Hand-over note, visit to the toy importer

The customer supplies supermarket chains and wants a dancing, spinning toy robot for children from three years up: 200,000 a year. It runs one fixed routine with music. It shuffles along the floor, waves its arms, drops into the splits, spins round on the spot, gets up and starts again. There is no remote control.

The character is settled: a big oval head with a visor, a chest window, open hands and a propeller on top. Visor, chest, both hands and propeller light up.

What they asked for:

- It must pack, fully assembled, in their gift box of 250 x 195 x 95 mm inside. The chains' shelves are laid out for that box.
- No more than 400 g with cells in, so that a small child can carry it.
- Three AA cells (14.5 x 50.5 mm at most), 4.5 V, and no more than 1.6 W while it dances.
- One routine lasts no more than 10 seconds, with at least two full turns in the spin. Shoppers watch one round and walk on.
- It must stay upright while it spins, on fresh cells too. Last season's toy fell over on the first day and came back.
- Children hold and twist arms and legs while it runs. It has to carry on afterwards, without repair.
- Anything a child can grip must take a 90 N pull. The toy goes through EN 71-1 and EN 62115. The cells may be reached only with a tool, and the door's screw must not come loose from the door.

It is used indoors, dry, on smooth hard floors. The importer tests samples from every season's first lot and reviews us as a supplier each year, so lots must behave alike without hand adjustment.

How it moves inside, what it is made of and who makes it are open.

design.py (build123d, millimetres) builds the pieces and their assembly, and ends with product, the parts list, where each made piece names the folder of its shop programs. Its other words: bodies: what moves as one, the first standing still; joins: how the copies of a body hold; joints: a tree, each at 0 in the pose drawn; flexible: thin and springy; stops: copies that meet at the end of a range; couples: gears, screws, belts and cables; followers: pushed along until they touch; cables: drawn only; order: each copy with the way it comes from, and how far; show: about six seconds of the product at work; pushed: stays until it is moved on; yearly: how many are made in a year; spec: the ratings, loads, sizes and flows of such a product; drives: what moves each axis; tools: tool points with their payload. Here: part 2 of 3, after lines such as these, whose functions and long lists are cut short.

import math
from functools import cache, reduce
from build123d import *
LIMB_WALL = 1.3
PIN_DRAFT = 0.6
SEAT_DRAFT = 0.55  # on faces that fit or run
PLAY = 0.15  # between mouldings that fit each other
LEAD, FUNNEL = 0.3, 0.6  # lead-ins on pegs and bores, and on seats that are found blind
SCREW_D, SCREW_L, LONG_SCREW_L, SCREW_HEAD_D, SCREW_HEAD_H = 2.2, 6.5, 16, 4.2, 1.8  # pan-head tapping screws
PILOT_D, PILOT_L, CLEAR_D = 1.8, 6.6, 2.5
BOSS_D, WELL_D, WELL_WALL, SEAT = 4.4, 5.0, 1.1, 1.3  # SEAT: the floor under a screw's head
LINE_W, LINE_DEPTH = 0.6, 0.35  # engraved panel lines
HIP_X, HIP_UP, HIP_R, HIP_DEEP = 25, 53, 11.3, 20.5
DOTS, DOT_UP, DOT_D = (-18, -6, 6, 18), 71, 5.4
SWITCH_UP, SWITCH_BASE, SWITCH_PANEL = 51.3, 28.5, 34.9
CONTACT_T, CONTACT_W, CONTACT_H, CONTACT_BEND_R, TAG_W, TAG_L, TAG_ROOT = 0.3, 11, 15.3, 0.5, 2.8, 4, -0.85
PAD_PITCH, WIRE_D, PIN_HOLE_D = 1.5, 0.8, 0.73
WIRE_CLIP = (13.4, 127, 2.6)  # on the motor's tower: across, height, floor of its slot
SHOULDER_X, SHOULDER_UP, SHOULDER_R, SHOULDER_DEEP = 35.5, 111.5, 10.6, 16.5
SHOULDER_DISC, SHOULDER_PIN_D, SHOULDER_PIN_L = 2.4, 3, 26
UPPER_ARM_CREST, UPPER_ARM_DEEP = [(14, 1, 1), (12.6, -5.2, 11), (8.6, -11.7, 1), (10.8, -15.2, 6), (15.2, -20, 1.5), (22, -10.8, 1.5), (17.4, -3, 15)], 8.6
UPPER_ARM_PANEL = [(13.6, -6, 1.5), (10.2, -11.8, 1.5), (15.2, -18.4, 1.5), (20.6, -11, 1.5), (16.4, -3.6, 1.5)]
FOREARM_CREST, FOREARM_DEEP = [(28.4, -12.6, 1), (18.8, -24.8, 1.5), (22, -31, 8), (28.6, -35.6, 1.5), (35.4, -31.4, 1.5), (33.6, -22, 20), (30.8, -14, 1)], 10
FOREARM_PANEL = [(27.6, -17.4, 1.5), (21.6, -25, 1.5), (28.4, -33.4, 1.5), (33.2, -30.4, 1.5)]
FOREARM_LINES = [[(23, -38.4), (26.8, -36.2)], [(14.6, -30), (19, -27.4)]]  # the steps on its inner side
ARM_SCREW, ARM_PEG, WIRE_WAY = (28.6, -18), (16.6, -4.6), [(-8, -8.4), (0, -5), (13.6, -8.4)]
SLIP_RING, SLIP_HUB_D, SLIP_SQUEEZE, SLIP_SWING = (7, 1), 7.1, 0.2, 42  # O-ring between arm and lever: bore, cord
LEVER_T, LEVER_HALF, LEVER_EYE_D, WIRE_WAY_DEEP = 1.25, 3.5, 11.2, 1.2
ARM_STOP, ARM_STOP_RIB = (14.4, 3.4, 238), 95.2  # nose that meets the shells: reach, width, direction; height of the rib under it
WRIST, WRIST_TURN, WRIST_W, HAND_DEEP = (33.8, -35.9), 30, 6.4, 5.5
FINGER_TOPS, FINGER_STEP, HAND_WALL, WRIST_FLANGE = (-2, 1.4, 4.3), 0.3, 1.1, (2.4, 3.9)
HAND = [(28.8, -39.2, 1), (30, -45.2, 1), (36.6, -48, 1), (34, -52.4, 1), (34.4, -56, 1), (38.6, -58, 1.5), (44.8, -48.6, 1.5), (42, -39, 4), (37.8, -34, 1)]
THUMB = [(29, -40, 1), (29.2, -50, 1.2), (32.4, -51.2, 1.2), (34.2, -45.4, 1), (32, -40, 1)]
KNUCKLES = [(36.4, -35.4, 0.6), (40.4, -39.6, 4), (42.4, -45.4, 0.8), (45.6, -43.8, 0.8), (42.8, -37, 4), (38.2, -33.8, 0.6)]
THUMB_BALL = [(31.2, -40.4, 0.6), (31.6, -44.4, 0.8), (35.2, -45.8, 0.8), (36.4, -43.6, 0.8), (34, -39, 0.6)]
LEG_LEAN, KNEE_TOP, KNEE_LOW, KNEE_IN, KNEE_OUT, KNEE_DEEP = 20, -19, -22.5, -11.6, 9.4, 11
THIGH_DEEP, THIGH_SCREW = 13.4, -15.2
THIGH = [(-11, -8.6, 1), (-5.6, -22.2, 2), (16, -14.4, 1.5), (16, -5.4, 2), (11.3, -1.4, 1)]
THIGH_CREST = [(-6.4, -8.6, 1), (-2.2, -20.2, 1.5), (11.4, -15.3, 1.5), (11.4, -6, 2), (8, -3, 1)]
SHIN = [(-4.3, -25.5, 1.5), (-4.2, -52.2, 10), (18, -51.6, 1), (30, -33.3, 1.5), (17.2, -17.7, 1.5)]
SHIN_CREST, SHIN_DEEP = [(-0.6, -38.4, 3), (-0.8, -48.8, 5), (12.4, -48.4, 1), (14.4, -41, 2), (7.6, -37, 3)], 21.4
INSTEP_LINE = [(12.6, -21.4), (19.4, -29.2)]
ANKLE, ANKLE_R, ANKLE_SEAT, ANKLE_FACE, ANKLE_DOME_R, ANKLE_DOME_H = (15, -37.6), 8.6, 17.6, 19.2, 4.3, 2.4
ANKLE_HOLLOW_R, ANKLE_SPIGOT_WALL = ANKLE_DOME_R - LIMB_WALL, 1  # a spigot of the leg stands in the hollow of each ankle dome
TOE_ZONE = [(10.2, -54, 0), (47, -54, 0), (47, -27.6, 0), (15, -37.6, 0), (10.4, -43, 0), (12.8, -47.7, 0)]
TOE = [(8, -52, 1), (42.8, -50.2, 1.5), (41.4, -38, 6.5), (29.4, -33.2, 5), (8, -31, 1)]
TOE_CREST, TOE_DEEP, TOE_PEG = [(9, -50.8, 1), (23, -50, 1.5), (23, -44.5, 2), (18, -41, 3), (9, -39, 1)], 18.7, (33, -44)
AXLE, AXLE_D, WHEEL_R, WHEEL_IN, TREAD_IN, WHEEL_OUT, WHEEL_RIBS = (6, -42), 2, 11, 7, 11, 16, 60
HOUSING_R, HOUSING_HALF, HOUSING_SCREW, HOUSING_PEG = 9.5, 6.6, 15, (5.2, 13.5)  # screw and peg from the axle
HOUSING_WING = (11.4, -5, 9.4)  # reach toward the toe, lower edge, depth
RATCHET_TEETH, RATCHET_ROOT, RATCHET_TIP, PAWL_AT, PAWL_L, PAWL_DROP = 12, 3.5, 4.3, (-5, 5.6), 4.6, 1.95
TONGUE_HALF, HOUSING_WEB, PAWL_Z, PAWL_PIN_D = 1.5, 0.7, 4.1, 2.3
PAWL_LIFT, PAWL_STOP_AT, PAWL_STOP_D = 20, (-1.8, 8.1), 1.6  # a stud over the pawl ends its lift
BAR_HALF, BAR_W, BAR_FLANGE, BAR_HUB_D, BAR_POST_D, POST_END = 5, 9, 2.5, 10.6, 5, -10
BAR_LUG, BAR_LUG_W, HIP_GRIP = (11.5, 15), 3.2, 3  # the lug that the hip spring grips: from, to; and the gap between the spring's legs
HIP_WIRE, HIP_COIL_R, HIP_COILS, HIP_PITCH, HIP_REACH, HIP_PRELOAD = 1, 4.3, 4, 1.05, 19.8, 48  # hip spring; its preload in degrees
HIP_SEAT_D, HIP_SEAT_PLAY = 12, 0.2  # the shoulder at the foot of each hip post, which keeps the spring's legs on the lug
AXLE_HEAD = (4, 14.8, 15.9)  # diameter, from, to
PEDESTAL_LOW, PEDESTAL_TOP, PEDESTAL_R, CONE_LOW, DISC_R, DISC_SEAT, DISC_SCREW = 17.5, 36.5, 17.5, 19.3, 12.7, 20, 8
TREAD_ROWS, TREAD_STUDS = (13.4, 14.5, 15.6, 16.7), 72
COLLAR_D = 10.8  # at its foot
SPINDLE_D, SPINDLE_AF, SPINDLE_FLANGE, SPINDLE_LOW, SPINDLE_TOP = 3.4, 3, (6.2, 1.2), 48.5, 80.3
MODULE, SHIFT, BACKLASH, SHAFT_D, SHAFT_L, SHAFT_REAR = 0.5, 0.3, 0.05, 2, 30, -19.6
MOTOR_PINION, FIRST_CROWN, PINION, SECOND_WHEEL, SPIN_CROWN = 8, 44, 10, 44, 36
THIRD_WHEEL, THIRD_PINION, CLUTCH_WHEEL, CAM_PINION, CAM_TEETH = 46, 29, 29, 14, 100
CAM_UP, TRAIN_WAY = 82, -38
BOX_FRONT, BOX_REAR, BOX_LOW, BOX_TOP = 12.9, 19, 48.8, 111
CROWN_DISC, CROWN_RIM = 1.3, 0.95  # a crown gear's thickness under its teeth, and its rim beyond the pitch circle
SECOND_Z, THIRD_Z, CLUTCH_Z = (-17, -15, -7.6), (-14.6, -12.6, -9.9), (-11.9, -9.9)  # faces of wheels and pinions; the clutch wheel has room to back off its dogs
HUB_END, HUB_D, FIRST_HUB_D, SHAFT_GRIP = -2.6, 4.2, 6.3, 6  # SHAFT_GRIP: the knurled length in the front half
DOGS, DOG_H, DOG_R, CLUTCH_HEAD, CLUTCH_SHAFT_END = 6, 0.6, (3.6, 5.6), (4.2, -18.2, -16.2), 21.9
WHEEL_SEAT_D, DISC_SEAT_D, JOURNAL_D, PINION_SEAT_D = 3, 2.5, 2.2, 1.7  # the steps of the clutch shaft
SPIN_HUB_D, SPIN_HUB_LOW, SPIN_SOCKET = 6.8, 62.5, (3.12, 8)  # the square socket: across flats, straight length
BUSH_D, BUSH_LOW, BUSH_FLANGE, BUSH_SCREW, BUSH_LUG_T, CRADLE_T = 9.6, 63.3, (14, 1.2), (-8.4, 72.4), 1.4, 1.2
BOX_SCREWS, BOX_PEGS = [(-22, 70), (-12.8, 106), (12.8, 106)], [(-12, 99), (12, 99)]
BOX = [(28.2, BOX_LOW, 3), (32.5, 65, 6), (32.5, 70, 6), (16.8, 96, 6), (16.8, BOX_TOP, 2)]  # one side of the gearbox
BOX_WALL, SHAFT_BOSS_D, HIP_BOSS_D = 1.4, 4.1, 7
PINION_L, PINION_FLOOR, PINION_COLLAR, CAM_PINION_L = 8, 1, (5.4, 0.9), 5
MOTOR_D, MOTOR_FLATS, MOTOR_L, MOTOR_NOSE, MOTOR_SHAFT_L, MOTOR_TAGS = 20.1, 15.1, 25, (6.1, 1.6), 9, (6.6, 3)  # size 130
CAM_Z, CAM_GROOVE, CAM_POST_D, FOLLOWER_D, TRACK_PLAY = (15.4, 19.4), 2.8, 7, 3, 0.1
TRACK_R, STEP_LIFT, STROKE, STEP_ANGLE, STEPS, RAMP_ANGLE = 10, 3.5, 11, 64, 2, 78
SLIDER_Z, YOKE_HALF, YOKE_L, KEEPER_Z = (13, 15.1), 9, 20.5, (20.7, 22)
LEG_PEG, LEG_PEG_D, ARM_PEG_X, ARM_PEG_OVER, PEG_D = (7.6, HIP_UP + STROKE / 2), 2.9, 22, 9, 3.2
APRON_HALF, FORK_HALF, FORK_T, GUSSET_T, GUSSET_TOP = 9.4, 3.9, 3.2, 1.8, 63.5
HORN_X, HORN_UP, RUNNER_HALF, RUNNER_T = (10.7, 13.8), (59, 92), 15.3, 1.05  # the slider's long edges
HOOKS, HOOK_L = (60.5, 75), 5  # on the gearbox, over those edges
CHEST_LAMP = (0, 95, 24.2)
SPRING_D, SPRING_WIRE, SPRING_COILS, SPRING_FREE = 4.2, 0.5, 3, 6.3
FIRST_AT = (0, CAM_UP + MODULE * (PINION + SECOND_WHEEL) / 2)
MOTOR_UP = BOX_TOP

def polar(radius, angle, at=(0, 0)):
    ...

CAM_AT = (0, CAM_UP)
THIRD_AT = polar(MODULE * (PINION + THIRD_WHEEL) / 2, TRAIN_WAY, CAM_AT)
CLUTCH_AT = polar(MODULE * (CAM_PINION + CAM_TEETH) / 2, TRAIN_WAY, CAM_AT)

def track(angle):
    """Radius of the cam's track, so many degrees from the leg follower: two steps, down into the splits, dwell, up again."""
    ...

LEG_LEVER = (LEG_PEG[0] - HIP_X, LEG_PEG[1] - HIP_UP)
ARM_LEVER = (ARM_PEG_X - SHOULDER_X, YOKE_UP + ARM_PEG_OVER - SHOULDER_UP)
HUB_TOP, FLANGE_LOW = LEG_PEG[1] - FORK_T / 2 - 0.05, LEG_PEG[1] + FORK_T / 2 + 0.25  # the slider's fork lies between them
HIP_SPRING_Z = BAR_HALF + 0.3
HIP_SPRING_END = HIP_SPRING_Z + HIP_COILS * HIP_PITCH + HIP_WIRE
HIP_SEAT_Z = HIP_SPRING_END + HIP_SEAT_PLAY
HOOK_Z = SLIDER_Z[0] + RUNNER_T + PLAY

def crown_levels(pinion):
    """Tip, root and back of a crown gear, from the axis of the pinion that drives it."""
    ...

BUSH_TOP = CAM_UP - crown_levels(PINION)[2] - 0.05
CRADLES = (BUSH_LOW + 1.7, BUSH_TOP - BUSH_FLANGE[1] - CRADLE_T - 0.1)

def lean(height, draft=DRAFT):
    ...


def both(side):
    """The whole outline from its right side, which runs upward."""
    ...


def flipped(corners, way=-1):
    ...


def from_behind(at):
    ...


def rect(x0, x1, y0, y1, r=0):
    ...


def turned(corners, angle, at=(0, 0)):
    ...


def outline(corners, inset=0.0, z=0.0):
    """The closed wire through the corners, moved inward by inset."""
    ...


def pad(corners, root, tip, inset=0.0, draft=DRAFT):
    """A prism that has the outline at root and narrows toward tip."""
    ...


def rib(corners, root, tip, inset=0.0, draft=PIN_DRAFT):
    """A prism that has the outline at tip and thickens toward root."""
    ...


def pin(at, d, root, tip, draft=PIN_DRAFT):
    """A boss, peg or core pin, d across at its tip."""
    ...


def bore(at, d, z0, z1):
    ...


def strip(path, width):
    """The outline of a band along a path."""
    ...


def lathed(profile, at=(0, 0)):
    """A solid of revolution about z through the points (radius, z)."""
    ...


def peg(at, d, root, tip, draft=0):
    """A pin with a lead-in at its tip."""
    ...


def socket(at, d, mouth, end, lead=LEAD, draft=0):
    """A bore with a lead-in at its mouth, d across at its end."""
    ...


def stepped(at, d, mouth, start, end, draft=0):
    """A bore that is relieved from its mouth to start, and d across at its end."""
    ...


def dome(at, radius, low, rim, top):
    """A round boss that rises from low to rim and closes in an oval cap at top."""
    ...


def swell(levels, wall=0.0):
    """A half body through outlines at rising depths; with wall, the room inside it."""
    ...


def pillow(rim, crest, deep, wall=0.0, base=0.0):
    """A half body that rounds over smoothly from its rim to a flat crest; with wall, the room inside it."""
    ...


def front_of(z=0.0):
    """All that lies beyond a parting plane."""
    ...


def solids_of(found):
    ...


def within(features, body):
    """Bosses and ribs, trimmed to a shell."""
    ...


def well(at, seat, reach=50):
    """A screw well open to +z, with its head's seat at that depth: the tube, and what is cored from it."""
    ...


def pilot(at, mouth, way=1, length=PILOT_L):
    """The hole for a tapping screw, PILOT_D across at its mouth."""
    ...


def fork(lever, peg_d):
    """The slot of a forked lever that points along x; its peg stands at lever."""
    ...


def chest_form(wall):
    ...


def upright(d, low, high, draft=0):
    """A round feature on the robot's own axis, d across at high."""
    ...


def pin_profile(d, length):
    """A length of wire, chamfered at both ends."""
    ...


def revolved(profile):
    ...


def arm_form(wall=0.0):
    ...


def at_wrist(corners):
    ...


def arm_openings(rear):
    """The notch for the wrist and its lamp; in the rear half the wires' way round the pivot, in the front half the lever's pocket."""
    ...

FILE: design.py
def arm_half(rear):
    tube, cored = well(ARM_SCREW, SEAT, FOREARM_DEEP)
    stop = rib(at_wrist(rect(-10, 10, WRIST_FLANGE[1] + 0.2, WRIST_FLANGE[1] + 1.1)), FOREARM_DEEP, 2.3)  # behind the wrist's flange
    reach, wide, way = ARM_STOP
    with BuildPart() as arm:
        add(arm_form())
        add([s for path in FOREARM_LINES for s in solids_of(pad(strip(path, LINE_W), -1, 12, draft=0) - arm_form(LINE_DEPTH))], mode=Mode.SUBTRACT)
        add([pad(UPPER_ARM_PANEL, UPPER_ARM_DEEP - 0.3, UPPER_ARM_DEEP + 0.4, draft=30), pad(FOREARM_PANEL, FOREARM_DEEP - 0.3, FOREARM_DEEP + 0.4, draft=30)])
        add([pin((0, 0), 2 * SHOULDER_R - 0.4, 0, SHOULDER_DISC), pad([(3, -5, 0), (8.4, -11.6, 0), (14, -7, 0), (13.4, 2.4, 0), (8, 3, 0)], 0, SHOULDER_DISC)])
        add(pad(turned(rect(6, reach, -wide / 2, wide / 2, 0.8), way), 0, SHOULDER_DISC))
        add(arm_form(LIMB_WALL), mode=Mode.SUBTRACT)
        add(within([tube if rear else pin(ARM_SCREW, BOSS_D, FOREARM_DEEP, 0), pin(ARM_PEG, 4, FOREARM_DEEP, 0), stop], arm_form(LIMB_WALL / 2) & front_of()))
        add([*arm_openings(rear), socket((0, 0), SHOULDER_PIN_D + PLAY, SHOULDER_DISC, -1)], mode=Mode.SUBTRACT)
        if rear:
            add([pin(ARM_SCREW, WELL_D, FOREARM_DEEP + 2, SEAT), cored[1], bore(ARM_PEG, 2 + PLAY, -1, 4)], mode=Mode.SUBTRACT)
        else:
            add(peg(ARM_PEG, 2, 1, -2.5))
            add(pilot(ARM_SCREW, 0), mode=Mode.SUBTRACT)
    return arm.part


def make_arm_lever():
    """Its eye grips an O-ring on the arm's hub. The arm needs 3 mN m; the ring slips at about 40 (15 at the loosest fit), which spares the yoke."""
    reach = math.hypot(ARM_LEVER[0], CAM_UP + TRACK_R + ARM_PEG_OVER - SHOULDER_UP) + 1.2
    with BuildPart() as lever:
        with BuildSketch():
            Circle(LEVER_EYE_D / 2)
            add(Face(outline(rect(0, reach, -LEVER_HALF, LEVER_HALF, 1))))
            add(Face(outline(fork(ARM_LEVER, PEG_D))), mode=Mode.SUBTRACT)
        extrude(amount=LEVER_T)
        add(socket((0, 0), SLIP_HUB_D + 2 * (SLIP_RING[1] - SLIP_SQUEEZE), LEVER_T, -1), mode=Mode.SUBTRACT)
    return lever.part


def other_hand(part):
    with BuildPart() as other:
        add(mirror(part, Plane.YZ, mode=Mode.PRIVATE))
    return other.part


def make_left_arm_front():
    return arm_half(False)


def make_right_arm_front():
    return other_hand(arm_half(False))


def make_right_arm_rear():
    return arm_half(True)


def make_left_arm_rear():
    return other_hand(arm_half(True))


def hand_rooms(wall):
    """What is cored from behind: palm, wrist, and the notch for the lamp."""
    wrist = at_wrist(rect(-WRIST_W / 2, WRIST_W / 2, -6.4, WRIST_FLANGE[1] - 0.4))
    return [pad(HAND, -HAND_DEEP, HAND_DEEP - wall - 0.3, wall, 4), pad(wrist, -HAND_DEEP - 1, HAND_DEEP - wall - 0.5, wall), pad(at_wrist(rect(-1.66, 1.66, 1, 5)), -HAND_DEEP - 1, 1.55, draft=PIN_DRAFT)]


def make_left_hand():
    """Three stepped fingers and a thumb; the flange of the wrist lies inside the forearm, and the lamp in the wrist."""
    back, half = -HAND_DEEP, WRIST_W / 2
    with BuildPart() as hand:
        add([pad(HAND, back, top, k * FINGER_STEP) for k, top in enumerate(FINGER_TOPS)])
        add(pad(HAND, FINGER_TOPS[-1], HAND_DEEP, 2 * FINGER_STEP + lean(FINGER_TOPS[-1] - back), 30))
        add([pad(THUMB, back, HAND_DEEP - 1.6), pad(KNUCKLES, back, HAND_DEEP + 0.6), pad(THUMB_BALL, FINGER_TOPS[-1], HAND_DEEP + 0.5, draft=10)])
        add([pad(at_wrist(rect(-half, half, -3.4, WRIST_FLANGE[0] + 0.5)), back, HAND_DEEP - 0.1), pad(at_wrist(rect(-half - 1.65, half + 1.65, *WRIST_FLANGE, 0.4)), back, HAND_DEEP - 0.1)])
        add(hand_rooms(HAND_WALL), mode=Mode.SUBTRACT)
    return hand.part


def make_right_hand():
    return other_hand(make_left_hand())


# ================================================================ Legs

def on_leg(corners):
    return turned(corners, LEG_LEAN)


THIGH_SCREW_AT = on_leg([(0, THIGH_SCREW, 0)])[0][:2]
SHIN_SCREW_AT = (AXLE[0], AXLE[1] + HOUSING_SCREW)
SHIN_PEG_AT = (AXLE[0] - HOUSING_PEG[0], AXLE[1] + HOUSING_PEG[1])


def leg_form(wall=0.0):
    return [pillow(THIGH, THIGH_CREST, THIGH_DEEP, wall), pillow(SHIN, SHIN_CREST, SHIN_DEEP, wall)]


def wheel_way():
    return pad(rect(AXLE[0] - 14, AXLE[0] + WHEEL_R + 0.9, AXLE[1] - 14, AXLE[1] + WHEEL_R + 0.7), -1, WHEEL_OUT + 0.4, draft=PIN_DRAFT)


def leg_openings():
    """Notches from the seam: for the wheels, and for the leg bar under the hip cover."""
    return [wheel_way(), pad(on_leg(rect(-BAR_W / 2 - 0.2, BAR_W / 2 + 0.2, KNEE_TOP - 0.5, KNEE_TOP + 2)), -1, BAR_HALF + 0.1, draft=0)]


def leg_pockets():
    """Cut from outside: the hip's hollow and the room of the toe trim."""
    return [pin((0, 0), 2 * HIP_R + 1, 25, -1), rib(TOE_ZONE, 25, -1, -0.1)]


def ankle_seat(grow=0.0):
    return pin(ANKLE, 2 * (ANKLE_R + 0.1 + grow), 25, ANKLE_SEAT - grow)


def leg_half(rear):
    screws = [(THIGH_SCREW_AT, BAR_HALF), (SHIN_SCREW_AT, TONGUE_HALF)]
    posts = [rect(KNEE_IN, KNEE_IN + 1.4, KNEE_LOW - 0.9, KNEE_TOP + 0.9), rect(KNEE_OUT - 1.4, KNEE_OUT, KNEE_LOW - 0.9, KNEE_TOP + 0.9)]
    thigh, shin = leg_form(LIMB_WALL / 2)
    spigot_d = 2 * (ANKLE_HOLLOW_R - PLAY)
    with BuildPart() as leg:
        add(leg_form())
        add(solids_of(pad(strip(INSTEP_LINE, LINE_W), 6, 25, draft=0) - leg_form(LINE_DEPTH)[1]), mode=Mode.SUBTRACT)
        add(leg_form(LIMB_WALL), mode=Mode.SUBTRACT)
        add([pad(on_leg(post), 0, 4.5) for post in posts])  # these tie the hip cover to the shin
        add(within([ankle_seat(1.2)], shin))
        add(leg_pockets(), mode=Mode.SUBTRACT)
        add(pin(ANKLE, 2 * ANKLE_R, ANKLE_SEAT - 1.2, ANKLE_SEAT))
        add(ankle_seat(), mode=Mode.SUBTRACT)
        add(peg(ANKLE, spigot_d, ANKLE_SEAT, ANKLE_FACE))
        add(pin(ANKLE, spigot_d - 2 * ANKLE_SPIGOT_WALL, ANKLE_FACE, ANKLE_SEAT), mode=Mode.SUBTRACT)
        for (at, low), body in zip(screws, (thigh, shin)):
            add(within([well(at, low + SEAT, 25)[0] if rear else pin(at, BOSS_D, 25, low)], body))
            add(well(at, low + SEAT, 25)[1] if rear else pilot(at, low, 1, LONG_SCREW_L - 2 * low - SEAT + 0.8), mode=Mode.SUBTRACT)
        if not rear:
            add(within([pin(SHIN_PEG_AT, 3.2, 25, TONGUE_HALF)], shin))
            add(peg(SHIN_PEG_AT, 2.2, TONGUE_HALF, -TONGUE_HALF))
        add(leg_openings(), mode=Mode.SUBTRACT)
    return leg.part


def make_left_leg_front():
    return leg_half(False)


def make_right_leg_front():
    return other_hand(leg_half(False))


def make_right_leg_rear():
    return leg_half(True)


def make_left_leg_rear():
    return other_hand(leg_half(True))


def toe_openings():
    return [wheel_way(), pin(ANKLE, 2 * ANKLE_R + 0.1, -1, ANKLE_SEAT)]


def toe_trim(pegged):
    """The black toe cap and ankle disc."""
    with BuildPart() as toe:
        add(pillow(TOE, TOE_CREST, TOE_DEEP))
        add(pillow(TOE, TOE_CREST, TOE_DEEP, LIMB_WALL), mode=Mode.SUBTRACT)
        add(within([rib(strip([ANKLE, TOE_ZONE[2][:2]], 2 * LIMB_WALL), 25, 0)], pillow(TOE, TOE_CREST, TOE_DEEP, LIMB_WALL / 2)))  # the wall that meets the shin
        add(pad(TOE_ZONE, -1, 25, draft=PIN_DRAFT), mode=Mode.INTERSECT)
        add(toe_openings(), mode=Mode.SUBTRACT)
        add([pin(ANKLE, 2 * ANKLE_R - 0.1, ANKLE_SEAT, ANKLE_FACE), dome(ANKLE, ANKLE_DOME_R, ANKLE_FACE - 0.2, ANKLE_FACE + 0.1, ANKLE_FACE + ANKLE_DOME_H)])
        add(dome(ANKLE, ANKLE_HOLLOW_R, ANKLE_SEAT - 1, ANKLE_FACE - 0.5, ANKLE_FACE + ANKLE_DOME_H - LIMB_WALL), mode=Mode.SUBTRACT)
        add(within([pin(TOE_PEG, 4.3, 25, 0)], pillow(TOE, TOE_CREST, TOE_DEEP, LIMB_WALL / 2)))
        if pegged:
            add(peg(TOE_PEG, 2.4, 1, -3.4))
        else:
            add(bore(TOE_PEG, 2.4 + PLAY, -1, 8), mode=Mode.SUBTRACT)
    return toe.part


def make_toe_trim_with_peg():
    return toe_trim(True)


def make_toe_trim_with_socket():
    return other_hand(toe_trim(False))


LEG_LEVER_WAY = math.degrees(math.atan2(LEG_LEVER[1], LEG_LEVER[0]))


def make_leg_bar():
    """The same on both sides: hub, lever with the hip spring's lug, shank, and the knee plate that keys it in the leg.
    The shank's two flanges stand fore and aft: 67 N on the foot gives them 35 MPa."""
    knee = rect(KNEE_IN + 1.6, KNEE_OUT - 1.6, KNEE_LOW + 0.1, KNEE_TOP - 0.1, 0.8)
    knee_crest = rect(KNEE_IN + 4.4, KNEE_OUT - 4.4, KNEE_LOW + 0.3, KNEE_TOP - 0.3, 0.8)
    lever = lambda start: turned(rect(start, BAR_LUG[1], -BAR_LUG_W / 2, BAR_LUG_W / 2, 0.6), LEG_LEVER_WAY)
    with BuildPart() as half:
        add([pin((0, 0), BAR_HUB_D, 0, BAR_HALF), pad(on_leg(rect(-BAR_W / 2, BAR_W / 2, KNEE_TOP - 1, 0)), 0, BAR_HALF, draft=PIN_DRAFT)])
        add([rib(lever(0), 0, BAR_HALF, -0.1), pad(lever(BAR_LUG[0]), BAR_HALF, HIP_SPRING_END + 0.3, draft=PIN_DRAFT)])
        add(pillow(on_leg(knee), on_leg(knee_crest), KNEE_DEEP))
        for low, high in ((THIGH_SCREW + 2.6, -BAR_HUB_D / 2), (KNEE_TOP + 0.1, THIGH_SCREW - 2.3)):  # pockets, for an even wall
            add(pad(on_leg(rect(BAR_FLANGE - BAR_W / 2, BAR_W / 2 - BAR_FLANGE, low, high, 0.6)), BAR_HALF + 0.1, 1), mode=Mode.SUBTRACT)
        add([socket((0, 0), BAR_POST_D + 0.2, BAR_HALF, -1), bore(THIGH_SCREW_AT, CLEAR_D, -1, BAR_HALF + 1)], mode=Mode.SUBTRACT)
        mirror(about=Plane.XY)
    return half.part


HIP_BEND_R = (HIP_GRIP + HIP_WIRE) / 2


def make_hip_spring():
    """Its legs grip the lug of the leg bar with 70 mN m, and the slider's peg runs between them; a leg needs 45.
    A leg that is forced either way spreads them, with 125 mN m at most, and springs back."""
    low, high = HIP_WIRE / 2, HIP_WIRE / 2 + HIP_COILS * HIP_PITCH
    with BuildPart() as spring:
        with BuildSketch():
            Circle(HIP_COIL_R + HIP_WIRE / 2)
            Circle(HIP_COIL_R - HIP_WIRE / 2, mode=Mode.SUBTRACT)
        extrude(amount=high + HIP_WIRE / 2)
        for s, z in ((-1, low + 0.01), (1, high - 0.01)):
            with BuildLine() as leg:
                bend = TangentArc((HIP_COIL_R + 0.01, 0, z), (HIP_COIL_R + HIP_BEND_R, s * HIP_BEND_R, z), tangent=(0, s, 0))
                Line(bend @ 1, (HIP_REACH, s * HIP_BEND_R, z))
            with BuildSketch(Plane(bend @ 0, z_dir=bend % 0)):
                Circle(HIP_WIRE / 2)
            sweep(path=leg.wire())
    return spring.part


def make_axle_housing():
    """The white block between the wheels: a seat for each axle, wings toward the toe, and a tongue into the shin.
    A pawl's pin and the stud that keeps it from falling over stand on each face, so that the block is turned over for the other foot."""
    top, (reach, low, deep) = WHEEL_R + 0.5, HOUSING_WING
    wing = [(HOUSING_HALF, rect(0.1 - reach, 0.2 - HOUSING_R, low + 0.1, top - 0.15)), (deep, rect(0.2 - reach, 1 - reach, low + 2, top - 0.3))]
    block = [(-HOUSING_R, -HOUSING_R, HOUSING_R - 0.4), (HOUSING_R, -HOUSING_R, HOUSING_R - 0.4), (HOUSING_R, top, 1), (-HOUSING_R, top, 1)]
    tongue = both([(7.4, top - 0.6, 0), (7.4, HOUSING_PEG[1] + 1.6, 1.5), (2.4, HOUSING_SCREW + 2.4, 1.5)])
    with BuildPart() as housing:
        add([pad(block, 0, HOUSING_HALF), pad(tongue, 0, TONGUE_HALF), pad(rect(-reach, -7, low, top), 0, HOUSING_HALF, draft=PIN_DRAFT), swell(wing)])
        add(pad(block, HOUSING_HALF + 0.1, HOUSING_WEB, 1.2), mode=Mode.SUBTRACT)
        add(pin((0, 0), 4.3, 0, WHEEL_IN - PLAY))
        add([socket((0, 0), AXLE_D - 0.02, WHEEL_IN - PLAY, HOUSING_WEB), bore((0, HOUSING_SCREW), CLEAR_D, -1, 3), *(bore((s * HOUSING_PEG[0], HOUSING_PEG[1]), 2.3, -1, 3) for s in (1, -1))], mode=Mode.SUBTRACT)
        mirror(about=Plane.XY)
        for at, s in ((PAWL_AT, 1), (from_behind(PAWL_AT), -1)):
            add([pin(at, PAWL_PIN_D + 1.3, 0, s * (PAWL_Z - 0.1)), peg(at, PAWL_PIN_D, s * (PAWL_Z - 0.1), s * (WHEEL_IN - 0.2))])
        add([pin(PAWL_STOP_AT, PAWL_STOP_D, 0, HOUSING_HALF), pin(from_behind(PAWL_STOP_AT), PAWL_STOP_D, 0, -HOUSING_HALF)])
    return housing.part


def make_foot_wheel():
    """Ribbed tread, a cone on the inner side, and ratchet teeth that reach into the housing."""
    ribs = [(*polar(WHEEL_R - drop, 360 / WHEEL_RIBS * (k + share)), 0) for k in range(WHEEL_RIBS) for drop, share in ((0.35, -0.5), (0, -0.22), (0, 0.22))]
    saw = [polar(r, 360 / RATCHET_TEETH * (k + share)) for k in range(RATCHET_TEETH) for r, share in ((RATCHET_ROOT, 0), (RATCHET_ROOT, 0.12), (RATCHET_TIP, 0.86), (RATCHET_TIP, 1))]
    hub_end = AXLE_HEAD[1] - PLAY
    with BuildPart() as wheel:
        add(pad(ribs, WHEEL_OUT, TREAD_IN, draft=PIN_DRAFT))  # widest at its outer edge, for the widest stance
        add(lathed([(0, WHEEL_IN), (8.4, WHEEL_IN), (10.1, TREAD_IN), (0, TREAD_IN)]))
        add(lathed([(2.5, WHEEL_IN + 1.3), (7.5, WHEEL_IN + 1.3), (9.1, TREAD_IN + 1), (9.3, WHEEL_OUT), (0, WHEEL_OUT), (0, hub_end), (2.35, hub_end)]), mode=Mode.SUBTRACT)
        with BuildSketch(Plane.XY.offset(WHEEL_IN)):
            Polygon(*saw, align=None)
            Circle(2.35, mode=Mode.SUBTRACT)
        extrude(amount=-2.9)
        add(socket((0, 0), AXLE_D + PLAY, hub_end, WHEEL_IN - 1), mode=Mode.SUBTRACT)
    return wheel.part


def make_pawl():
    """Falls on the ratchet by its weight, so that the feet roll one way and the steps add up."""
    with BuildPart() as pawl:
        with BuildSketch():
            Circle(PAWL_PIN_D / 2 + 1.05)
            Polygon((0.4, -0.9), (PAWL_L - 1.5, -1.1), (PAWL_L - 0.3, -PAWL_DROP), (PAWL_L, -PAWL_DROP), (PAWL_L, 0), (0.4, 1.9), align=None)
            Circle(PAWL_PIN_D / 2 + 0.1, mode=Mode.SUBTRACT)
        extrude(amount=2.7)
    return pawl.part


def wheel_axle_profile():
    d, neck, top = AXLE_HEAD
    return [(0, HOUSING_WEB), (AXLE_D / 2 - 0.2, HOUSING_WEB), (AXLE_D / 2, HOUSING_WEB + LEAD), (AXLE_D / 2, neck), (d / 2, neck), (d / 2, top - 0.3), (d / 2 - 0.3, top), (0, top)]


def make_wheel_axle():
    """A headed pin: the wheel runs under its head, and its knurled end is pressed into the housing."""
    return revolved(wheel_axle_profile())


# ================================================================ Pedestal, at its height over the floor

def cone_form(wall=0.0):
    side = [(PEDESTAL_R - wall, CONE_LOW - wall), (PEDESTAL_R - 0.1 - wall, 21.8 - wall / 2), (16.5 - 1.2 * wall, 22.4 - wall / 2)]
    top = (7.3 - wall / 2, PEDESTAL_TOP - wall)
    with BuildPart() as cone:
        with BuildSketch(Plane.XZ):
            with BuildLine():
                Polyline(top, (0, top[1]), (0, side[0][1]), *side)
                RadiusArc(side[-1], top, -90)
            make_face()
        revolve(axis=Axis.Z)
    return cone.part


COLLAR_TOP = HUB_TOP - 1
COLLAR_TOP_D = COLLAR_D - 2 * lean(COLLAR_TOP - PEDESTAL_TOP, SEAT_DRAFT)


def pedestal_rooms(wall):
    """The hollow of the cone and of its collar."""
    return [cone_form(wall), pin((0, 0), COLLAR_TOP_D - 2 * wall, PEDESTAL_TOP - 3, COLLAR_TOP - wall)]


def make_pedestal_cone():
    """Cone and collar in one: the collar runs in the bush of the shells, and its hub carries the slider."""
    screws = [(0, s * DISC_SCREW) for s in (1, -1)]
    webs = [rib(turned(rect(11.4, PEDESTAL_R, -0.5, 0.5), 60 * k), PEDESTAL_TOP, CONE_LOW + 1.5) for k in range(6)]
    with BuildPart() as cone:
        add([cone_form(), pin((0, 0), COLLAR_TOP_D, PEDESTAL_TOP, COLLAR_TOP, SEAT_DRAFT), pin((0, 0), SPINDLE_FLANGE[0], COLLAR_TOP, HUB_TOP)])
        add(pedestal_rooms(LIMB_WALL), mode=Mode.SUBTRACT)
        add(within([*(pin(at, BOSS_D, PEDESTAL_TOP, DISC_SEAT + SEAT) for at in screws), *webs], cone_form(LIMB_WALL / 2)))
        add(pin((0, 0), SPINDLE_D + 2.4, COLLAR_TOP, SPINDLE_LOW - 1.2))
        add([socket((0, 0), SPINDLE_D - 0.06, HUB_TOP, SPINDLE_LOW), *(pilot(at, DISC_SEAT + SEAT, 1, 8) for at in screws)], mode=Mode.SUBTRACT)
    return cone.part


def make_tread_ring():
    face, stud = PEDESTAL_LOW + 0.35, 0.45
    with BuildPart() as tread:
        with BuildSketch(Plane.XZ):
            Polygon((DISC_R + 0.15, face), (PEDESTAL_R - 0.3, face), (PEDESTAL_R - 0.15, CONE_LOW), (PEDESTAL_R - LIMB_WALL - 0.2, CONE_LOW), (PEDESTAL_R - LIMB_WALL - 0.5, CONE_LOW + 1.5),
                    (DISC_R - 1.2, CONE_LOW + 1.5), (DISC_R - 1.2, CONE_LOW + 0.3), (DISC_R + 0.1, CONE_LOW + 0.3), align=None)
        revolve(axis=Axis.Z)
        add([pin(polar(r, 360 / TREAD_STUDS * k), stud, face, PEDESTAL_LOW, 25) for r in TREAD_ROWS for k in range(TREAD_STUDS)])
    return tread.part


def make_pedestal_disc():
    rim, top = PEDESTAL_LOW + 0.6, DISC_SEAT + SEAT
    with BuildPart() as disc:
        with BuildSketch(Plane.XZ):
            Polygon((0, DISC_SEAT), (DISC_R - 2.5, DISC_SEAT), (DISC_R - 2.3, rim), (DISC_R - 0.05, rim), (DISC_R, CONE_LOW + 0.3), (DISC_R - 1.35, CONE_LOW + 0.3), (DISC_R - 1.45, top), (0, top), align=None)
        revolve(axis=Axis.Z)
        add([pin((0, 0), 2 * DISC_R - 7, DISC_SEAT, DISC_SEAT - 0.4, 10), lathed([(0.9, DISC_SEAT), (1.1, DISC_SEAT - 0.65), (1.4, DISC_SEAT - 0.65), (1.6, DISC_SEAT)])])
        for way in (90, 270):
            at, stud = polar(DISC_SCREW, way), polar(6.4, way + 58)
            add([pin(at, 6.8, DISC_SEAT, rim), pad(turned(rect(DISC_SCREW, DISC_R - 1.6, -3, 3), way), DISC_SEAT, rim), pin(stud, 5, DISC_SEAT, rim + 0.5)])
            add([pin(at, 4.6, rim - 1, DISC_SEAT), bore(at, CLEAR_D, rim, top + 1)], mode=Mode.SUBTRACT)
            add([pad(turned(rect(-3, 3, k - 0.2, k + 0.2), 60, stud), rim, rim + 0.7, draft=0) for k in (-1.5, -0.5, 0.5, 1.5)], mode=Mode.SUBTRACT)
    return disc.part


def spindle_profile():
    """From its knurled end, which bottoms in the pedestal, to the top of the flange."""
    r, (flange_d, flange_t) = SPINDLE_D / 2, SPINDLE_FLANGE
    return [(0, SPINDLE_LOW), (r - 0.2, SPINDLE_LOW), (r, SPINDLE_LOW + LEAD), (r, FLANGE_LOW), (flange_d / 2, FLANGE_LOW), (flange_d / 2, FLANGE_LOW + flange_t)]


def make_spindle():
    """Its flange hangs the pedestal on the slider, and its square slides through the spin gear."""
    top = spindle_profile()[-1][1]
    with BuildPart() as spindle:
        with BuildSketch(Plane.XZ):
            Polygon(*spindle_profile(), (0, top), align=None)
        revolve(axis=Axis.Z)
        with BuildSketch(Plane.XY.offset(top)):
            Rectangle(SPINDLE_AF, SPINDLE_AF)
        extrude(amount=SPINDLE_TOP - top)
    return spindle.part


# ================================================================ Gears

def gear_outline(count, shift):
    """Involute teeth at 20 degrees; the first stands on +x."""
    angle = math.radians(20)
    pitch = MODULE * count / 2
    base, root, tip = pitch * math.cos(angle), pitch - MODULE * (1.25 - shift), pitch + MODULE * (1 + shift - 0.1 * (count <= PINION))
    involute = lambda a: math.tan(a) - a
    half = lambda r: math.degrees((math.pi / 2 + 2 * shift * math.tan(angle) - BACKLASH / MODULE) / count + involute(angle) - involute(math.acos(min(base / r, 1))))
    start = base if base > root + 0.05 else root
    radii, edges = (start, (start + tip) / 2, tip), []
    for k in range(count):
        way = 360 / count * k
        rise, fall = ([polar(r, way + s * half(r)) for r in radii] for s in (-1, 1))
        feet = [polar(root, way - half(root)), polar(root, way + half(root)), polar(root, way + 360 / count - half(root))]
        edges += [Edge.make_three_point_arc(*rise), Edge.make_line(rise[-1], fall[-1]), Edge.make_three_point_arc(*fall[::-1]), Edge.make_line(*feet[1:])]
        if start > root:
            edges += [Edge.make_line(feet[0], rise[0]), Edge.make_line(fall[0], feet[1])]
    return Face(Wire(edges))


def spur(count, shift, z0, z1):
    return Solid.extrude(gear_outline(count, shift), (0, 0, z1 - z0)).moved(Pos(0, 0, z0))


def face_teeth(count, radii, root, tip, widths, turn=0):
    """Teeth that stand on the face of a disc; widths: at root and tip, for the inner and the outer end."""
    ends = [Wire.make_polygon([(r, -low / 2, root), (r, low / 2, root), (r, high / 2, tip), (r, -high / 2, tip)]) for r, (low, high) in zip(radii, widths)]
    tooth = Solid.make_loft(ends, ruled=True)
    return [tooth.rotate(Axis.Z, turn + 360 / count * k) for k in range(count)]


def crown_gear(count, pinion):
    """Disc and teeth under the axis of the pinion, which lies at z = 0."""
    pitch, (tip, root, back) = MODULE * count / 2, crown_levels(pinion)
    return [pin((0, 0), 2 * (pitch + CROWN_RIM), -root, -back), *face_teeth(count, (pitch - 0.2, pitch + 0.9), -root, -tip, [(1.2, 0.3)] * 2)]


def dogs(root, tip, turn):
    """The sloping teeth of the slip clutch."""
    return face_teeth(DOGS, DOG_R, root, tip, [(2 * r * math.tan(math.pi / 2 / DOGS) + DOG_H - 0.04, 2 * r * math.tan(math.pi / 2 / DOGS) - DOG_H - 0.04) for r in DOG_R], turn)


def running_bore(face, d=SHAFT_D):
    """From a gear's front face, for a shaft that it turns on."""
    return socket((0, 0), d + 0.1, face, face - SHAFT_L)


def make_pinion():
    """Pressed on the motor's shaft until that meets its floor; the collar keeps it from splitting."""
    with BuildPart() as pinion:
        add([bore((0, 0), PINION_COLLAR[0], 0, PINION_COLLAR[1]), spur(MOTOR_PINION, SHIFT, PINION_COLLAR[1], PINION_L)])
        add(socket((0, 0), SHAFT_D - 0.04, 0, PINION_L - PINION_FLOOR), mode=Mode.SUBTRACT)
    return pinion.part


def make_cam_pinion():
    """Pressed on the last step of the clutch shaft, up to its shoulder."""
    with BuildPart() as pinion:
        add(spur(CAM_PINION, SHIFT, 0, CAM_PINION_L))
        add(socket((0, 0), PINION_SEAT_D - 0.05, 0, CAM_PINION_L, 0.1), mode=Mode.SUBTRACT)
    return pinion.part


def make_first_gear():
    """Crown gear under the motor's pinion, with a pinion at the end of its hub."""
    _, root, back = crown_levels(MOTOR_PINION)
    end, shoulder = SECOND_Z[0] - 0.2, SECOND_Z[1] + 0.8
    with BuildPart() as gear:
        add(crown_gear(FIRST_CROWN, MOTOR_PINION))
        add([pin((0, 0), HUB_D, -root, HUB_END), pin((0, 0), FIRST_HUB_D, -back, shoulder), spur(PINION, SHIFT, end, shoulder)])
        add(running_bore(HUB_END), mode=Mode.SUBTRACT)
    return gear.part


def make_second_gear():
    """Its long pinion drives both the spin gear and the third gear."""
    back, middle, face = SECOND_Z
    with BuildPart() as gear:
        add([spur(SECOND_WHEEL, -SHIFT, back, middle), spur(PINION, SHIFT, middle, face)])
        add(running_bore(face), mode=Mode.SUBTRACT)
    return gear.part


def make_third_gear():
    back, middle, face = THIRD_Z
    with BuildPart() as gear:
        add([spur(THIRD_WHEEL, -SHIFT, back, middle), spur(THIRD_PINION, SHIFT, middle, face), pin((0, 0), HUB_D, face, HUB_END)])
        add(lathed([(2.5, face), (2.6, middle - 0.4), (5.4, middle - 0.4), (5.5, face)]), mode=Mode.SUBTRACT)  # relief, for an even wall
        add(running_bore(HUB_END), mode=Mode.SUBTRACT)
    return gear.part


def spin_journal(grow=0.0):
    """The spin gear's hub under its disc, at its height over the floor."""
    return pin((0, 0), SPIN_HUB_D + grow, BUSH_TOP + 0.05, SPIN_HUB_LOW)


def make_spin_gear():
    """Crown gear with a long hub, which the second gear's shaft keeps down. The spindle slides in a straight square, which widens upward.
    It lies ahead of the clutch, so it bears the motor's stall, 0.11 N m: 36 MPa in a tooth, 5 MPa in the square."""
    low, (flats, straight) = SPIN_HUB_LOW - CAM_UP, SPIN_SOCKET
    square = rect(-flats / 2, flats / 2, -flats / 2, flats / 2)
    with BuildPart() as gear:
        add(crown_gear(SPIN_CROWN, PINION))
        add([spin_journal().moved(Pos(0, 0, -CAM_UP)), pin((0, 0), SPIN_HUB_D + 0.3, -crown_levels(PINION)[1], -SHAFT_D / 2 - PLAY)])
        add([pad(square, low - 0.1, low + LEAD, -0.4, 45), pad(square, low, low + straight, draft=0), rib(square, 0, low + straight)], mode=Mode.SUBTRACT)
    return gear.part


def bush_barrel(grow=0.0):
    return pin((0, 0), BUSH_D + grow, BUSH_TOP, BUSH_LOW)


def make_spin_bush():
    """The closed bearing of the spin gear, with a thrust flange; its slotted lug is screwed to the front half of the gearbox."""
    (flange_d, flange_t), (x, up) = BUSH_FLANGE, BUSH_SCREW
    with BuildPart() as bush:
        add([bush_barrel(), pin((0, 0), flange_d, BUSH_TOP, BUSH_TOP - flange_t)])
        add(rib(rect(x - 2.8, -BUSH_D / 2 + 0.5, -BUSH_LUG_T / 2, BUSH_LUG_T / 2), BUSH_TOP, up - 2.4))
        with BuildSketch(Plane.XZ):
            with Locations((x, up - 2)):
                SlotCenterToCenter(4, CLEAR_D, rotation=90)
        extrude(amount=BUSH_LUG_T, both=True, mode=Mode.SUBTRACT)
        add([spin_journal(PLAY), socket((0, 0), SPIN_HUB_D + 0.4, BUSH_TOP, BUSH_TOP - 0.5, 0.4)], mode=Mode.SUBTRACT)
    return bush.part


def make_clutch_wheel():
    """Free on its shaft: the spring presses its dogs into those of the clutch disc."""
    with BuildPart() as wheel:
        add([spur(CLUTCH_WHEEL, -SHIFT, *CLUTCH_Z), *dogs(CLUTCH_Z[1], CLUTCH_Z[1] + DOG_H, 0)])
        add(running_bore(CLUTCH_Z[1], WHEEL_SEAT_D), mode=Mode.SUBTRACT)
    return wheel.part

def make_clutch_disc():
    """Pressed on its knurl up to the shaft's shoulder, which sets the spring's length."""
    face = CLUTCH_Z[1] + DOG_H
    with BuildPart() as disc:
        add([pin((0, 0), 2 * DOG_R[1] + 1.2, face, face + 1.3), pin((0, 0), DISC_SEAT_D + 2.8, face, HUB_END), *dogs(face, CLUTCH_Z[1], 180 / DOGS)])
        add(socket((0, 0), DISC_SEAT_D - 0.06, face, HUB_END, 0.1), mode=Mode.SUBTRACT)
    return disc.part


def clutch_shaft_profile():
    head_d, low, neck = CLUTCH_HEAD
    steps = [(WHEEL_SEAT_D, neck, CLUTCH_Z[1] + DOG_H), (DISC_SEAT_D, CLUTCH_Z[1] + DOG_H, HUB_END - LEAD), (JOURNAL_D, HUB_END, CAM_Z[0]), (PINION_SEAT_D, CAM_Z[0], CLUTCH_SHAFT_END - LEAD)]
    return [(0, low), (head_d / 2 - LEAD, low), (head_d / 2, low + LEAD), (head_d / 2, neck), *((d / 2, z) for d, *ends in steps for z in ends),
            (PINION_SEAT_D / 2 - 0.2, CLUTCH_SHAFT_END), (0, CLUTCH_SHAFT_END)]


def make_clutch_shaft():
    """Its head seats the spring, and runs in the rear half of the gearbox. It steps down toward the front, so that each piece passes the knurls ahead of its seat."""
    return revolved(clutch_shaft_profile())


def make_gear_shaft():
    """Its knurled end is pressed to the floor of its seat in the front half of the gearbox; its gear turns on it."""
    return revolved(pin_profile(SHAFT_D, SHAFT_L))


def make_clutch_spring():
    with BuildPart() as spring:
        with BuildSketch():
            Circle(SPRING_D / 2)
            Circle(SPRING_D / 2 - SPRING_WIRE, mode=Mode.SUBTRACT)
        extrude(amount=CLUTCH_Z[0] - CLUTCH_HEAD[2])
    return spring.part


def track_wall(offset, z):
    """One wall of the cam's groove. The leg follower stands under the axis, and the cam turns clockwise."""
    line = lambda a: Vector(*polar(track(a), a - 90), z)
    spots = [line(a) + (line(a + 0.1) - line(a - 0.1)).normalized().cross(Vector(0, 0, 1)) * offset for a in range(0, 360, 3)]
    return Face(Wire([Edge.make_spline(spots, periodic=True)]))


def make_cam_wheel():
    low, high = CAM_Z
    half = FOLLOWER_D / 2 + TRACK_PLAY
    with BuildPart() as cam:
        add(spur(CAM_TEETH, -SHIFT, low, high))
        with BuildSketch(Plane.XY.offset(low)):
            add(track_wall(half, 0))
            add(track_wall(-half, 0), mode=Mode.SUBTRACT)
            SlotArc(Edge.make_circle(20, start_angle=-100, end_angle=50), 4.8)  # relief, for an even wall
            SlotArc(Edge.make_circle(11, start_angle=110, end_angle=200), 9)
        extrude(amount=CAM_GROOVE, mode=Mode.SUBTRACT)
        add(socket((0, 0), CAM_POST_D + PLAY, low, high + 3), mode=Mode.SUBTRACT)
    return cam.part


def follower(up):
    return peg((0, up), FOLLOWER_D, SLIDER_Z[1], CAM_Z[0] + CAM_GROOVE - 0.25)


def make_leg_slider():
    """The cam pushes it down: its pegs open the legs, and its fork lowers the pedestal.
    The runners on its long edges lie under hooks of the gearbox, which take the tilt both ways."""
    (x, up), (inner, outer), (waist, tip) = LEG_PEG, HORN_X, HORN_UP
    low, high, top = up - FORK_T / 2, up + FORK_T / 2, CAM_UP - TRACK_R + 3.5
    side = [(APRON_HALF, low - 0.4, 1), (APRON_HALF, waist, 0), (outer, waist, 0), (outer, tip, 0), (inner, tip, 1), (inner, top, 1.5)]
    slot = SPINDLE_D / 2 + 0.25
    with BuildPart() as slider:
        add([pad(both(side), *SLIDER_Z), follower(CAM_UP - TRACK_R)])
        add([pad(rect(s * (outer - 1), s * RUNNER_HALF, waist + 0.1, tip - 0.1, 0.8), SLIDER_Z[0], SLIDER_Z[0] + RUNNER_T) for s in (1, -1)])
        add(rib(rect(-FORK_HALF, FORK_HALF, low, high), SLIDER_Z[0], -3, 0.03))
        with BuildSketch(Plane.YZ):
            Polygon((up, SLIDER_Z[0]), (up, SPINDLE_FLANGE[0] / 2 + 0.8), (GUSSET_TOP, SLIDER_Z[0]), align=None)
        extrude(amount=GUSSET_T / 2, both=True)
        add([peg((s * x, up), LEG_PEG_D - 0.05, SLIDER_Z[0], HIP_SPRING_Z - 0.5, PIN_DRAFT) for s in (1, -1)])
        add([upright(2 * slot, up - 3, up + 3), pad(rect(-slot, slot, up - 3, up + 3), 0, -4, draft=0)], mode=Mode.SUBTRACT)
    return slider.part


def make_arm_yoke():
    """Rides on the far side of the same track, and works both arm levers."""
    side = [(5.6, -4.5, 2), (5.6, -YOKE_L, 1), (YOKE_HALF, -YOKE_L, 1), (YOKE_HALF, ARM_PEG_OVER - 2.4, 0.5), (ARM_PEG_X + 2.4, ARM_PEG_OVER - 2.4, 1.5), (ARM_PEG_X + 2.4, ARM_PEG_OVER + 2.4, 1.5)]
    with BuildPart() as yoke:
        add([pad(both(side), *SLIDER_Z), follower(0)])
        for s in (1, -1):
            at = (s * ARM_PEG_X, ARM_PEG_OVER)
            add([pin(at, PEG_D + 0.5, SLIDER_Z[0], SHOULDER_DISC + 0.3), peg(at, PEG_D - 0.1, SHOULDER_DISC + 0.3, -SHOULDER_DISC, PIN_DRAFT)])
    return yoke.part


def make_cam_keeper():
    """Holds the cam on its post by a collar, steadies the pinion's shaft, carries the chest lamp, and locates the gearbox in the belly by four studs."""
    low, high = KEEPER_Z
    x, up = CLUTCH_AT
    plate = [(-21.6, DOT_UP - 3.7, 2), (x - 5.5, DOT_UP - 3.7, 1), (x - 2.6, up - 2.6, 2), (x + 2.6, up - 2.6, 2.4), (x + 2.6, up + 4, 2), (21.6, DOT_UP + 3.7, 2),
             (6, DOT_UP + 3.7, 2), (4, CHEST_LAMP[1] + 1, 2), (-4, CHEST_LAMP[1] + 1, 2), (-6, DOT_UP + 3.7, 2), (-21.6, DOT_UP + 3.7, 2)]
    seat = CHEST_LAMP[1] - 1
    with BuildPart() as keeper:
        add([pad(plate, low, high), pad(rect(-2.9, 2.9, seat - 3, seat), high, CHEST_LAMP[2] + 1)])
        add(pin(CAM_AT, CAM_POST_D + 2.6, low, CAM_Z[1] + PLAY))
        add(socket(CAM_AT, CAM_POST_D + 2 * PLAY, CAM_Z[1] + PLAY, low), mode=Mode.SUBTRACT)
        add(within([pin((k, DOT_UP), DOT_D - 0.1, high, 34) for k in DOTS], chest_form(0.0).moved(Pos(0, 0, 0.3))))
        add(within([pin((k, DOT_UP), DOT_D - 2.4, low - 1, 34) for k in DOTS], chest_form(0.0).moved(Pos(0, 0, -1))), mode=Mode.SUBTRACT)
        add([upright(3.1, seat - 4, seat + 1).moved(Pos(0, 0, CHEST_LAMP[2])), pad(rect(-1.55, 1.55, seat - 4, seat + 1), CHEST_LAMP[2], 30, draft=0)], mode=Mode.SUBTRACT)
        add([bore(CAM_AT, CLEAR_D, low - 1, high + 1), socket(CLUTCH_AT, PINION_SEAT_D + 0.1, low, high + 1)], mode=Mode.SUBTRACT)
    return keeper.part


# ================================================================ Gearbox

def box_form(deep, wall=0.0):
    """One half of the case and of the motor's tower; with wall, the rooms in them."""
    tower = rect(-MOTOR_D / 2 - 0.2, MOTOR_D / 2 + 0.2, MOTOR_UP - 0.15, MOTOR_UP + MOTOR_L + 0.2, 0.5)
    return [pad(both(BOX), -wall, deep - wall, wall), pad(tower, -wall, MOTOR_FLATS / 2 + 0.05 + BOX_WALL - wall, wall - BOX_WALL - lean(wall))]


def box_openings():
    """Notches from the seam: for the motor's nose and tags, and for the leg bars and the pedestal."""
    top = MOTOR_UP + MOTOR_L
    return [upright(MOTOR_NOSE[0] + 0.1, MOTOR_UP - 3, MOTOR_UP + 1), pad(rect(-8, 8, top - 1, top + 3), -1, 3.4), pad(rect(-36, 36, BOX_LOW - 3, HIP_UP + 5.5), -1, BOX_FRONT - BOX_WALL)]


def slider_ways():
    """In the front half: the window for the slider's fork and pegs, the slot for its gusset, and the rooms under the hooks."""
    inner = BOX_FRONT - BOX_WALL
    return [pad(rect(-APRON_HALF, APRON_HALF, BOX_LOW - 1, LEG_PEG[1] + 2.4), inner - 1, BOX_FRONT + 0.5, draft=0),
            pad(rect(-GUSSET_T / 2 - 0.3, GUSSET_T / 2 + 0.3, LEG_PEG[1], GUSSET_TOP + 0.4), inner - 1, BOX_FRONT + 0.5, draft=0),
            *(pad(rect(s * HORN_X[1], s * (RUNNER_HALF + PLAY), up - 0.3, up + HOOK_L + 0.3), inner - 1, HOOK_Z, draft=0) for up in HOOKS for s in (1, -1))]


def hip_cores():
    return [pin((s * HIP_X, HIP_UP), 2.4, SLIDER_Z[1] + 0.1, POST_END + PILOT_L + 1.2) for s in (1, -1)]


def make_gearbox_front():
    """The gear shafts stand fast in its long bosses, so that the gears are dropped on and the rear half finds them; the fastest gear rubs at 0.15 m/s, greased."""
    inner, hips, face = BOX_FRONT - BOX_WALL, [(s * HIP_X, HIP_UP) for s in (1, -1)], HUB_END + PLAY
    floor, seat, (clip_x, clip_up, clip_floor) = SHAFT_REAR + SHAFT_L, SHAFT_D - 0.05, WIRE_CLIP
    rails = [(RUNNER_HALF, BOX_LOW + 0.2, HORN_UP[1]), (YOKE_HALF, CAM_UP - TRACK_R + 5, CAM_UP + TRACK_R + ARM_PEG_OVER - 2.9)]
    braces = [strip([(HIP_X, HIP_UP), end], 1.2) for end in ((RUNNER_HALF + 0.8, HIP_UP), (BOX[1][0] - 2.6, BOX[2][1] - 4))]
    over_crown = rect(-2.8, 2.8, CAM_UP - 1.7, CAM_UP + 1.9, 0.6)
    fingers = [rect(s * 1.5, s * 2.6, CAM_UP - 0.7, CAM_UP + 1) for s in (1, -1)]  # beside the shaft, over the spin gear: the second gear's end stop
    with BuildPart() as box:
        add(box_form(BOX_FRONT))
        add(box_form(BOX_FRONT, BOX_WALL), mode=Mode.SUBTRACT)
        add(box_openings(), mode=Mode.SUBTRACT)
        add([pad(rect(s * (MOTOR_D / 2 + 1), s * (clip_x + 1.9), clip_up - 1, clip_up + 1), 0, clip_floor + 3) for s in (1, -1)])
        add([pad(rect(s * (clip_x - WIRE_D / 2), s * (clip_x + WIRE_D / 2), clip_up - 2, clip_up + 2), clip_floor, clip_floor + 4, draft=0) for s in (1, -1)], mode=Mode.SUBTRACT)
        add([*(pin(at, SHAFT_BOSS_D + 1.2, inner, face) for at in (FIRST_AT, THIRD_AT, CLUTCH_AT)), rib(over_crown, inner, floor - SHAFT_GRIP - 0.4)])
        add([rib(finger, floor - SHAFT_GRIP - 0.4, SECOND_Z[2] + PLAY) for finger in fingers])
        add([*(pin(at, BOSS_D, inner, 0) for at in BOX_SCREWS), pin(BUSH_SCREW, BOSS_D, inner, BUSH_LUG_T / 2 + 0.05)])
        add([*(peg(at, HIP_BOSS_D, inner, BAR_HALF + PLAY, PIN_DRAFT) for at in hips), *(peg(at, BAR_POST_D - 0.25, BAR_HALF + PLAY, POST_END, PIN_DRAFT) for at in hips)])
        add(within([pin(at, HIP_SEAT_D, inner, HIP_SEAT_Z) for at in hips], pad(both(BOX), inner, 0, BOX_WALL / 2)))
        add([rib(rect(x, math.copysign(BOX[-1][0] - BOX_WALL / 2, x), up - 1.9, up + 1.9), inner, 0) for x, up in BOX_SCREWS[1:]])
        add([rib(rect(-6.4, 6.4, up, up + CRADLE_T), inner, BUSH_LUG_T / 2 + 0.3) for up in CRADLES])
        add(bush_barrel(0.04).rotate(Axis.X, -90), mode=Mode.SUBTRACT)
        add([pad(rect(s * (half + PLAY), s * (half + 1.4), low, high), BOX_FRONT, SLIDER_Z[1]) for half, low, high in rails for s in (1, -1)])
        add([pad(rect(s * (HORN_X[1] + 0.25), s * (RUNNER_HALF + 1), up, up + HOOK_L), HOOK_Z, SLIDER_Z[1]) for up in HOOKS for s in (1, -1)])
        add([*(pin(at, BAR_POST_D + 0.6, BOX_FRONT, SLIDER_Z[1]) for at in hips), *(pad(flipped(brace, s), BOX_FRONT, SLIDER_Z[1]) for brace in braces for s in (1, -1))])
        add([pin(CAM_AT, CAM_POST_D + 2.6, BOX_FRONT, CAM_Z[0] - 0.15), peg(CAM_AT, CAM_POST_D - 0.1, BOX_FRONT, KEEPER_Z[0], PIN_DRAFT), pin(CLUTCH_AT, 4.6, BOX_FRONT, CAM_Z[0] - 0.2)])
        add([*slider_ways(), *hip_cores()], mode=Mode.SUBTRACT)
        add([*(stepped(at, seat, face, floor - SHAFT_GRIP, floor, SEAT_DRAFT) for at in (FIRST_AT, THIRD_AT)), socket(CAM_AT, seat, floor - SHAFT_GRIP - 0.4, floor, draft=SEAT_DRAFT),
             stepped(CLUTCH_AT, JOURNAL_D + 0.1, face, CAM_Z[0] - SHAFT_GRIP - 1, CAM_Z[0])], mode=Mode.SUBTRACT)
        add([pilot(CAM_AT, KEEPER_Z[0], -1), *(pilot(at, 0, 1, inner) for at in BOX_SCREWS), pilot(BUSH_SCREW, BUSH_LUG_T / 2, 1, inner - 2), *(pilot(at, POST_END) for at in hips)], mode=Mode.SUBTRACT)
    return box.part


def make_gearbox_rear():
    inner, hips = BOX_REAR - BOX_WALL, [(s * HIP_X, HIP_UP) for s in (1, -1)]
    shafts = [(from_behind(at), 0.15 - face) for at, face in ((FIRST_AT, SECOND_Z[0] - 0.2), (CAM_AT, SECOND_Z[0]), (THIRD_AT, THIRD_Z[0]))]
    clutch, wells = from_behind(CLUTCH_AT), [well(from_behind(at), SEAT, inner + 0.1) for at in BOX_SCREWS]
    with BuildPart() as box:
        add(box_form(BOX_REAR))
        add(box_form(BOX_REAR, BOX_WALL), mode=Mode.SUBTRACT)
        add(box_openings(), mode=Mode.SUBTRACT)
        add([*(pin(at, SHAFT_BOSS_D, inner, face) for at, face in shafts), *(pin(at, 4.4, BOX_REAR, 1.4 - SHAFT_REAR) for at, _ in shafts)])
        add([pin(clutch, CLUTCH_HEAD[0] + 2.4, inner, 0.2 - CLUTCH_HEAD[2]), pin(clutch, CLUTCH_HEAD[0] + 2.4, BOX_REAR, BOX_REAR + 0.7)])
        add([*(pin(at, HIP_BOSS_D + 0.2, inner, BAR_HALF + PLAY) for at in hips), *within([tube for tube, _ in wells], box_form(BOX_REAR, BOX_WALL / 2)[0] & front_of())])
        add(rib(rect(-0.3, 4.5, CRADLES[0], CRADLES[0] + CRADLE_T), inner, BUSH_D / 2 + 0.05))  # keeps the foot of the spin bush in its cradle
        add([pin((s * 4.6, SWITCH_UP), 2, BOX_REAR, SWITCH_BASE - 0.05) for s in (1, -1)])  # these hold the switch in its pocket
        add([*(socket(at, SHAFT_D + 0.05, face, 0.15 - SHAFT_REAR, FUNNEL) for at, face in shafts), socket(clutch, CLUTCH_HEAD[0] + 0.1, 0.2 - CLUTCH_HEAD[2], 0.15 - CLUTCH_HEAD[1], FUNNEL)], mode=Mode.SUBTRACT)
        add([*(socket(at, BAR_POST_D - 0.15, BAR_HALF + PLAY, -POST_END, draft=PIN_DRAFT) for at in hips), *(pin(at, CLEAR_D, BOX_REAR + 1, -POST_END - 0.1) for at in hips)], mode=Mode.SUBTRACT)
        add([*(pin(from_behind(at), WELL_D, BOX_REAR + 1, SEAT) for at in BOX_SCREWS), *(cored[1] for _, cored in wells), *(bore(at, 3.2, inner - 1, BOX_REAR + 1) for at in BOX_PEGS)], mode=Mode.SUBTRACT)
    return box.part


# ================================================================ Contacts, knob and board

def bent_tab(x, width, root, length, angle):
    """A tab of the contact's strip that leaves it at root, toward -y, and is bent up by angle."""
    straight, centre = length - math.radians(angle) * (CONTACT_BEND_R + CONTACT_T / 2), (root, CONTACT_T + CONTACT_BEND_R)
    with BuildPart() as tab:
        with BuildSketch(Plane.YZ.offset(x)):
            with BuildLine():
                ends = []
                for r in (CONTACT_BEND_R, CONTACT_BEND_R + CONTACT_T):
                    bent = polar(r, 270 - angle, centre)
                    ends.append(((0.3, centre[1] - r), polar(straight, 180 - angle, bent)))
                    Line(ends[-1][0], polar(r, 270, centre))
                    if angle:
                        CenterArc(centre, r, 270, -angle)
                    Line(bent, ends[-1][1])
                for pair in zip(*ends):
                    Line(*pair)
            make_face()
        extrude(amount=width / 2, both=True)
    return tab.part
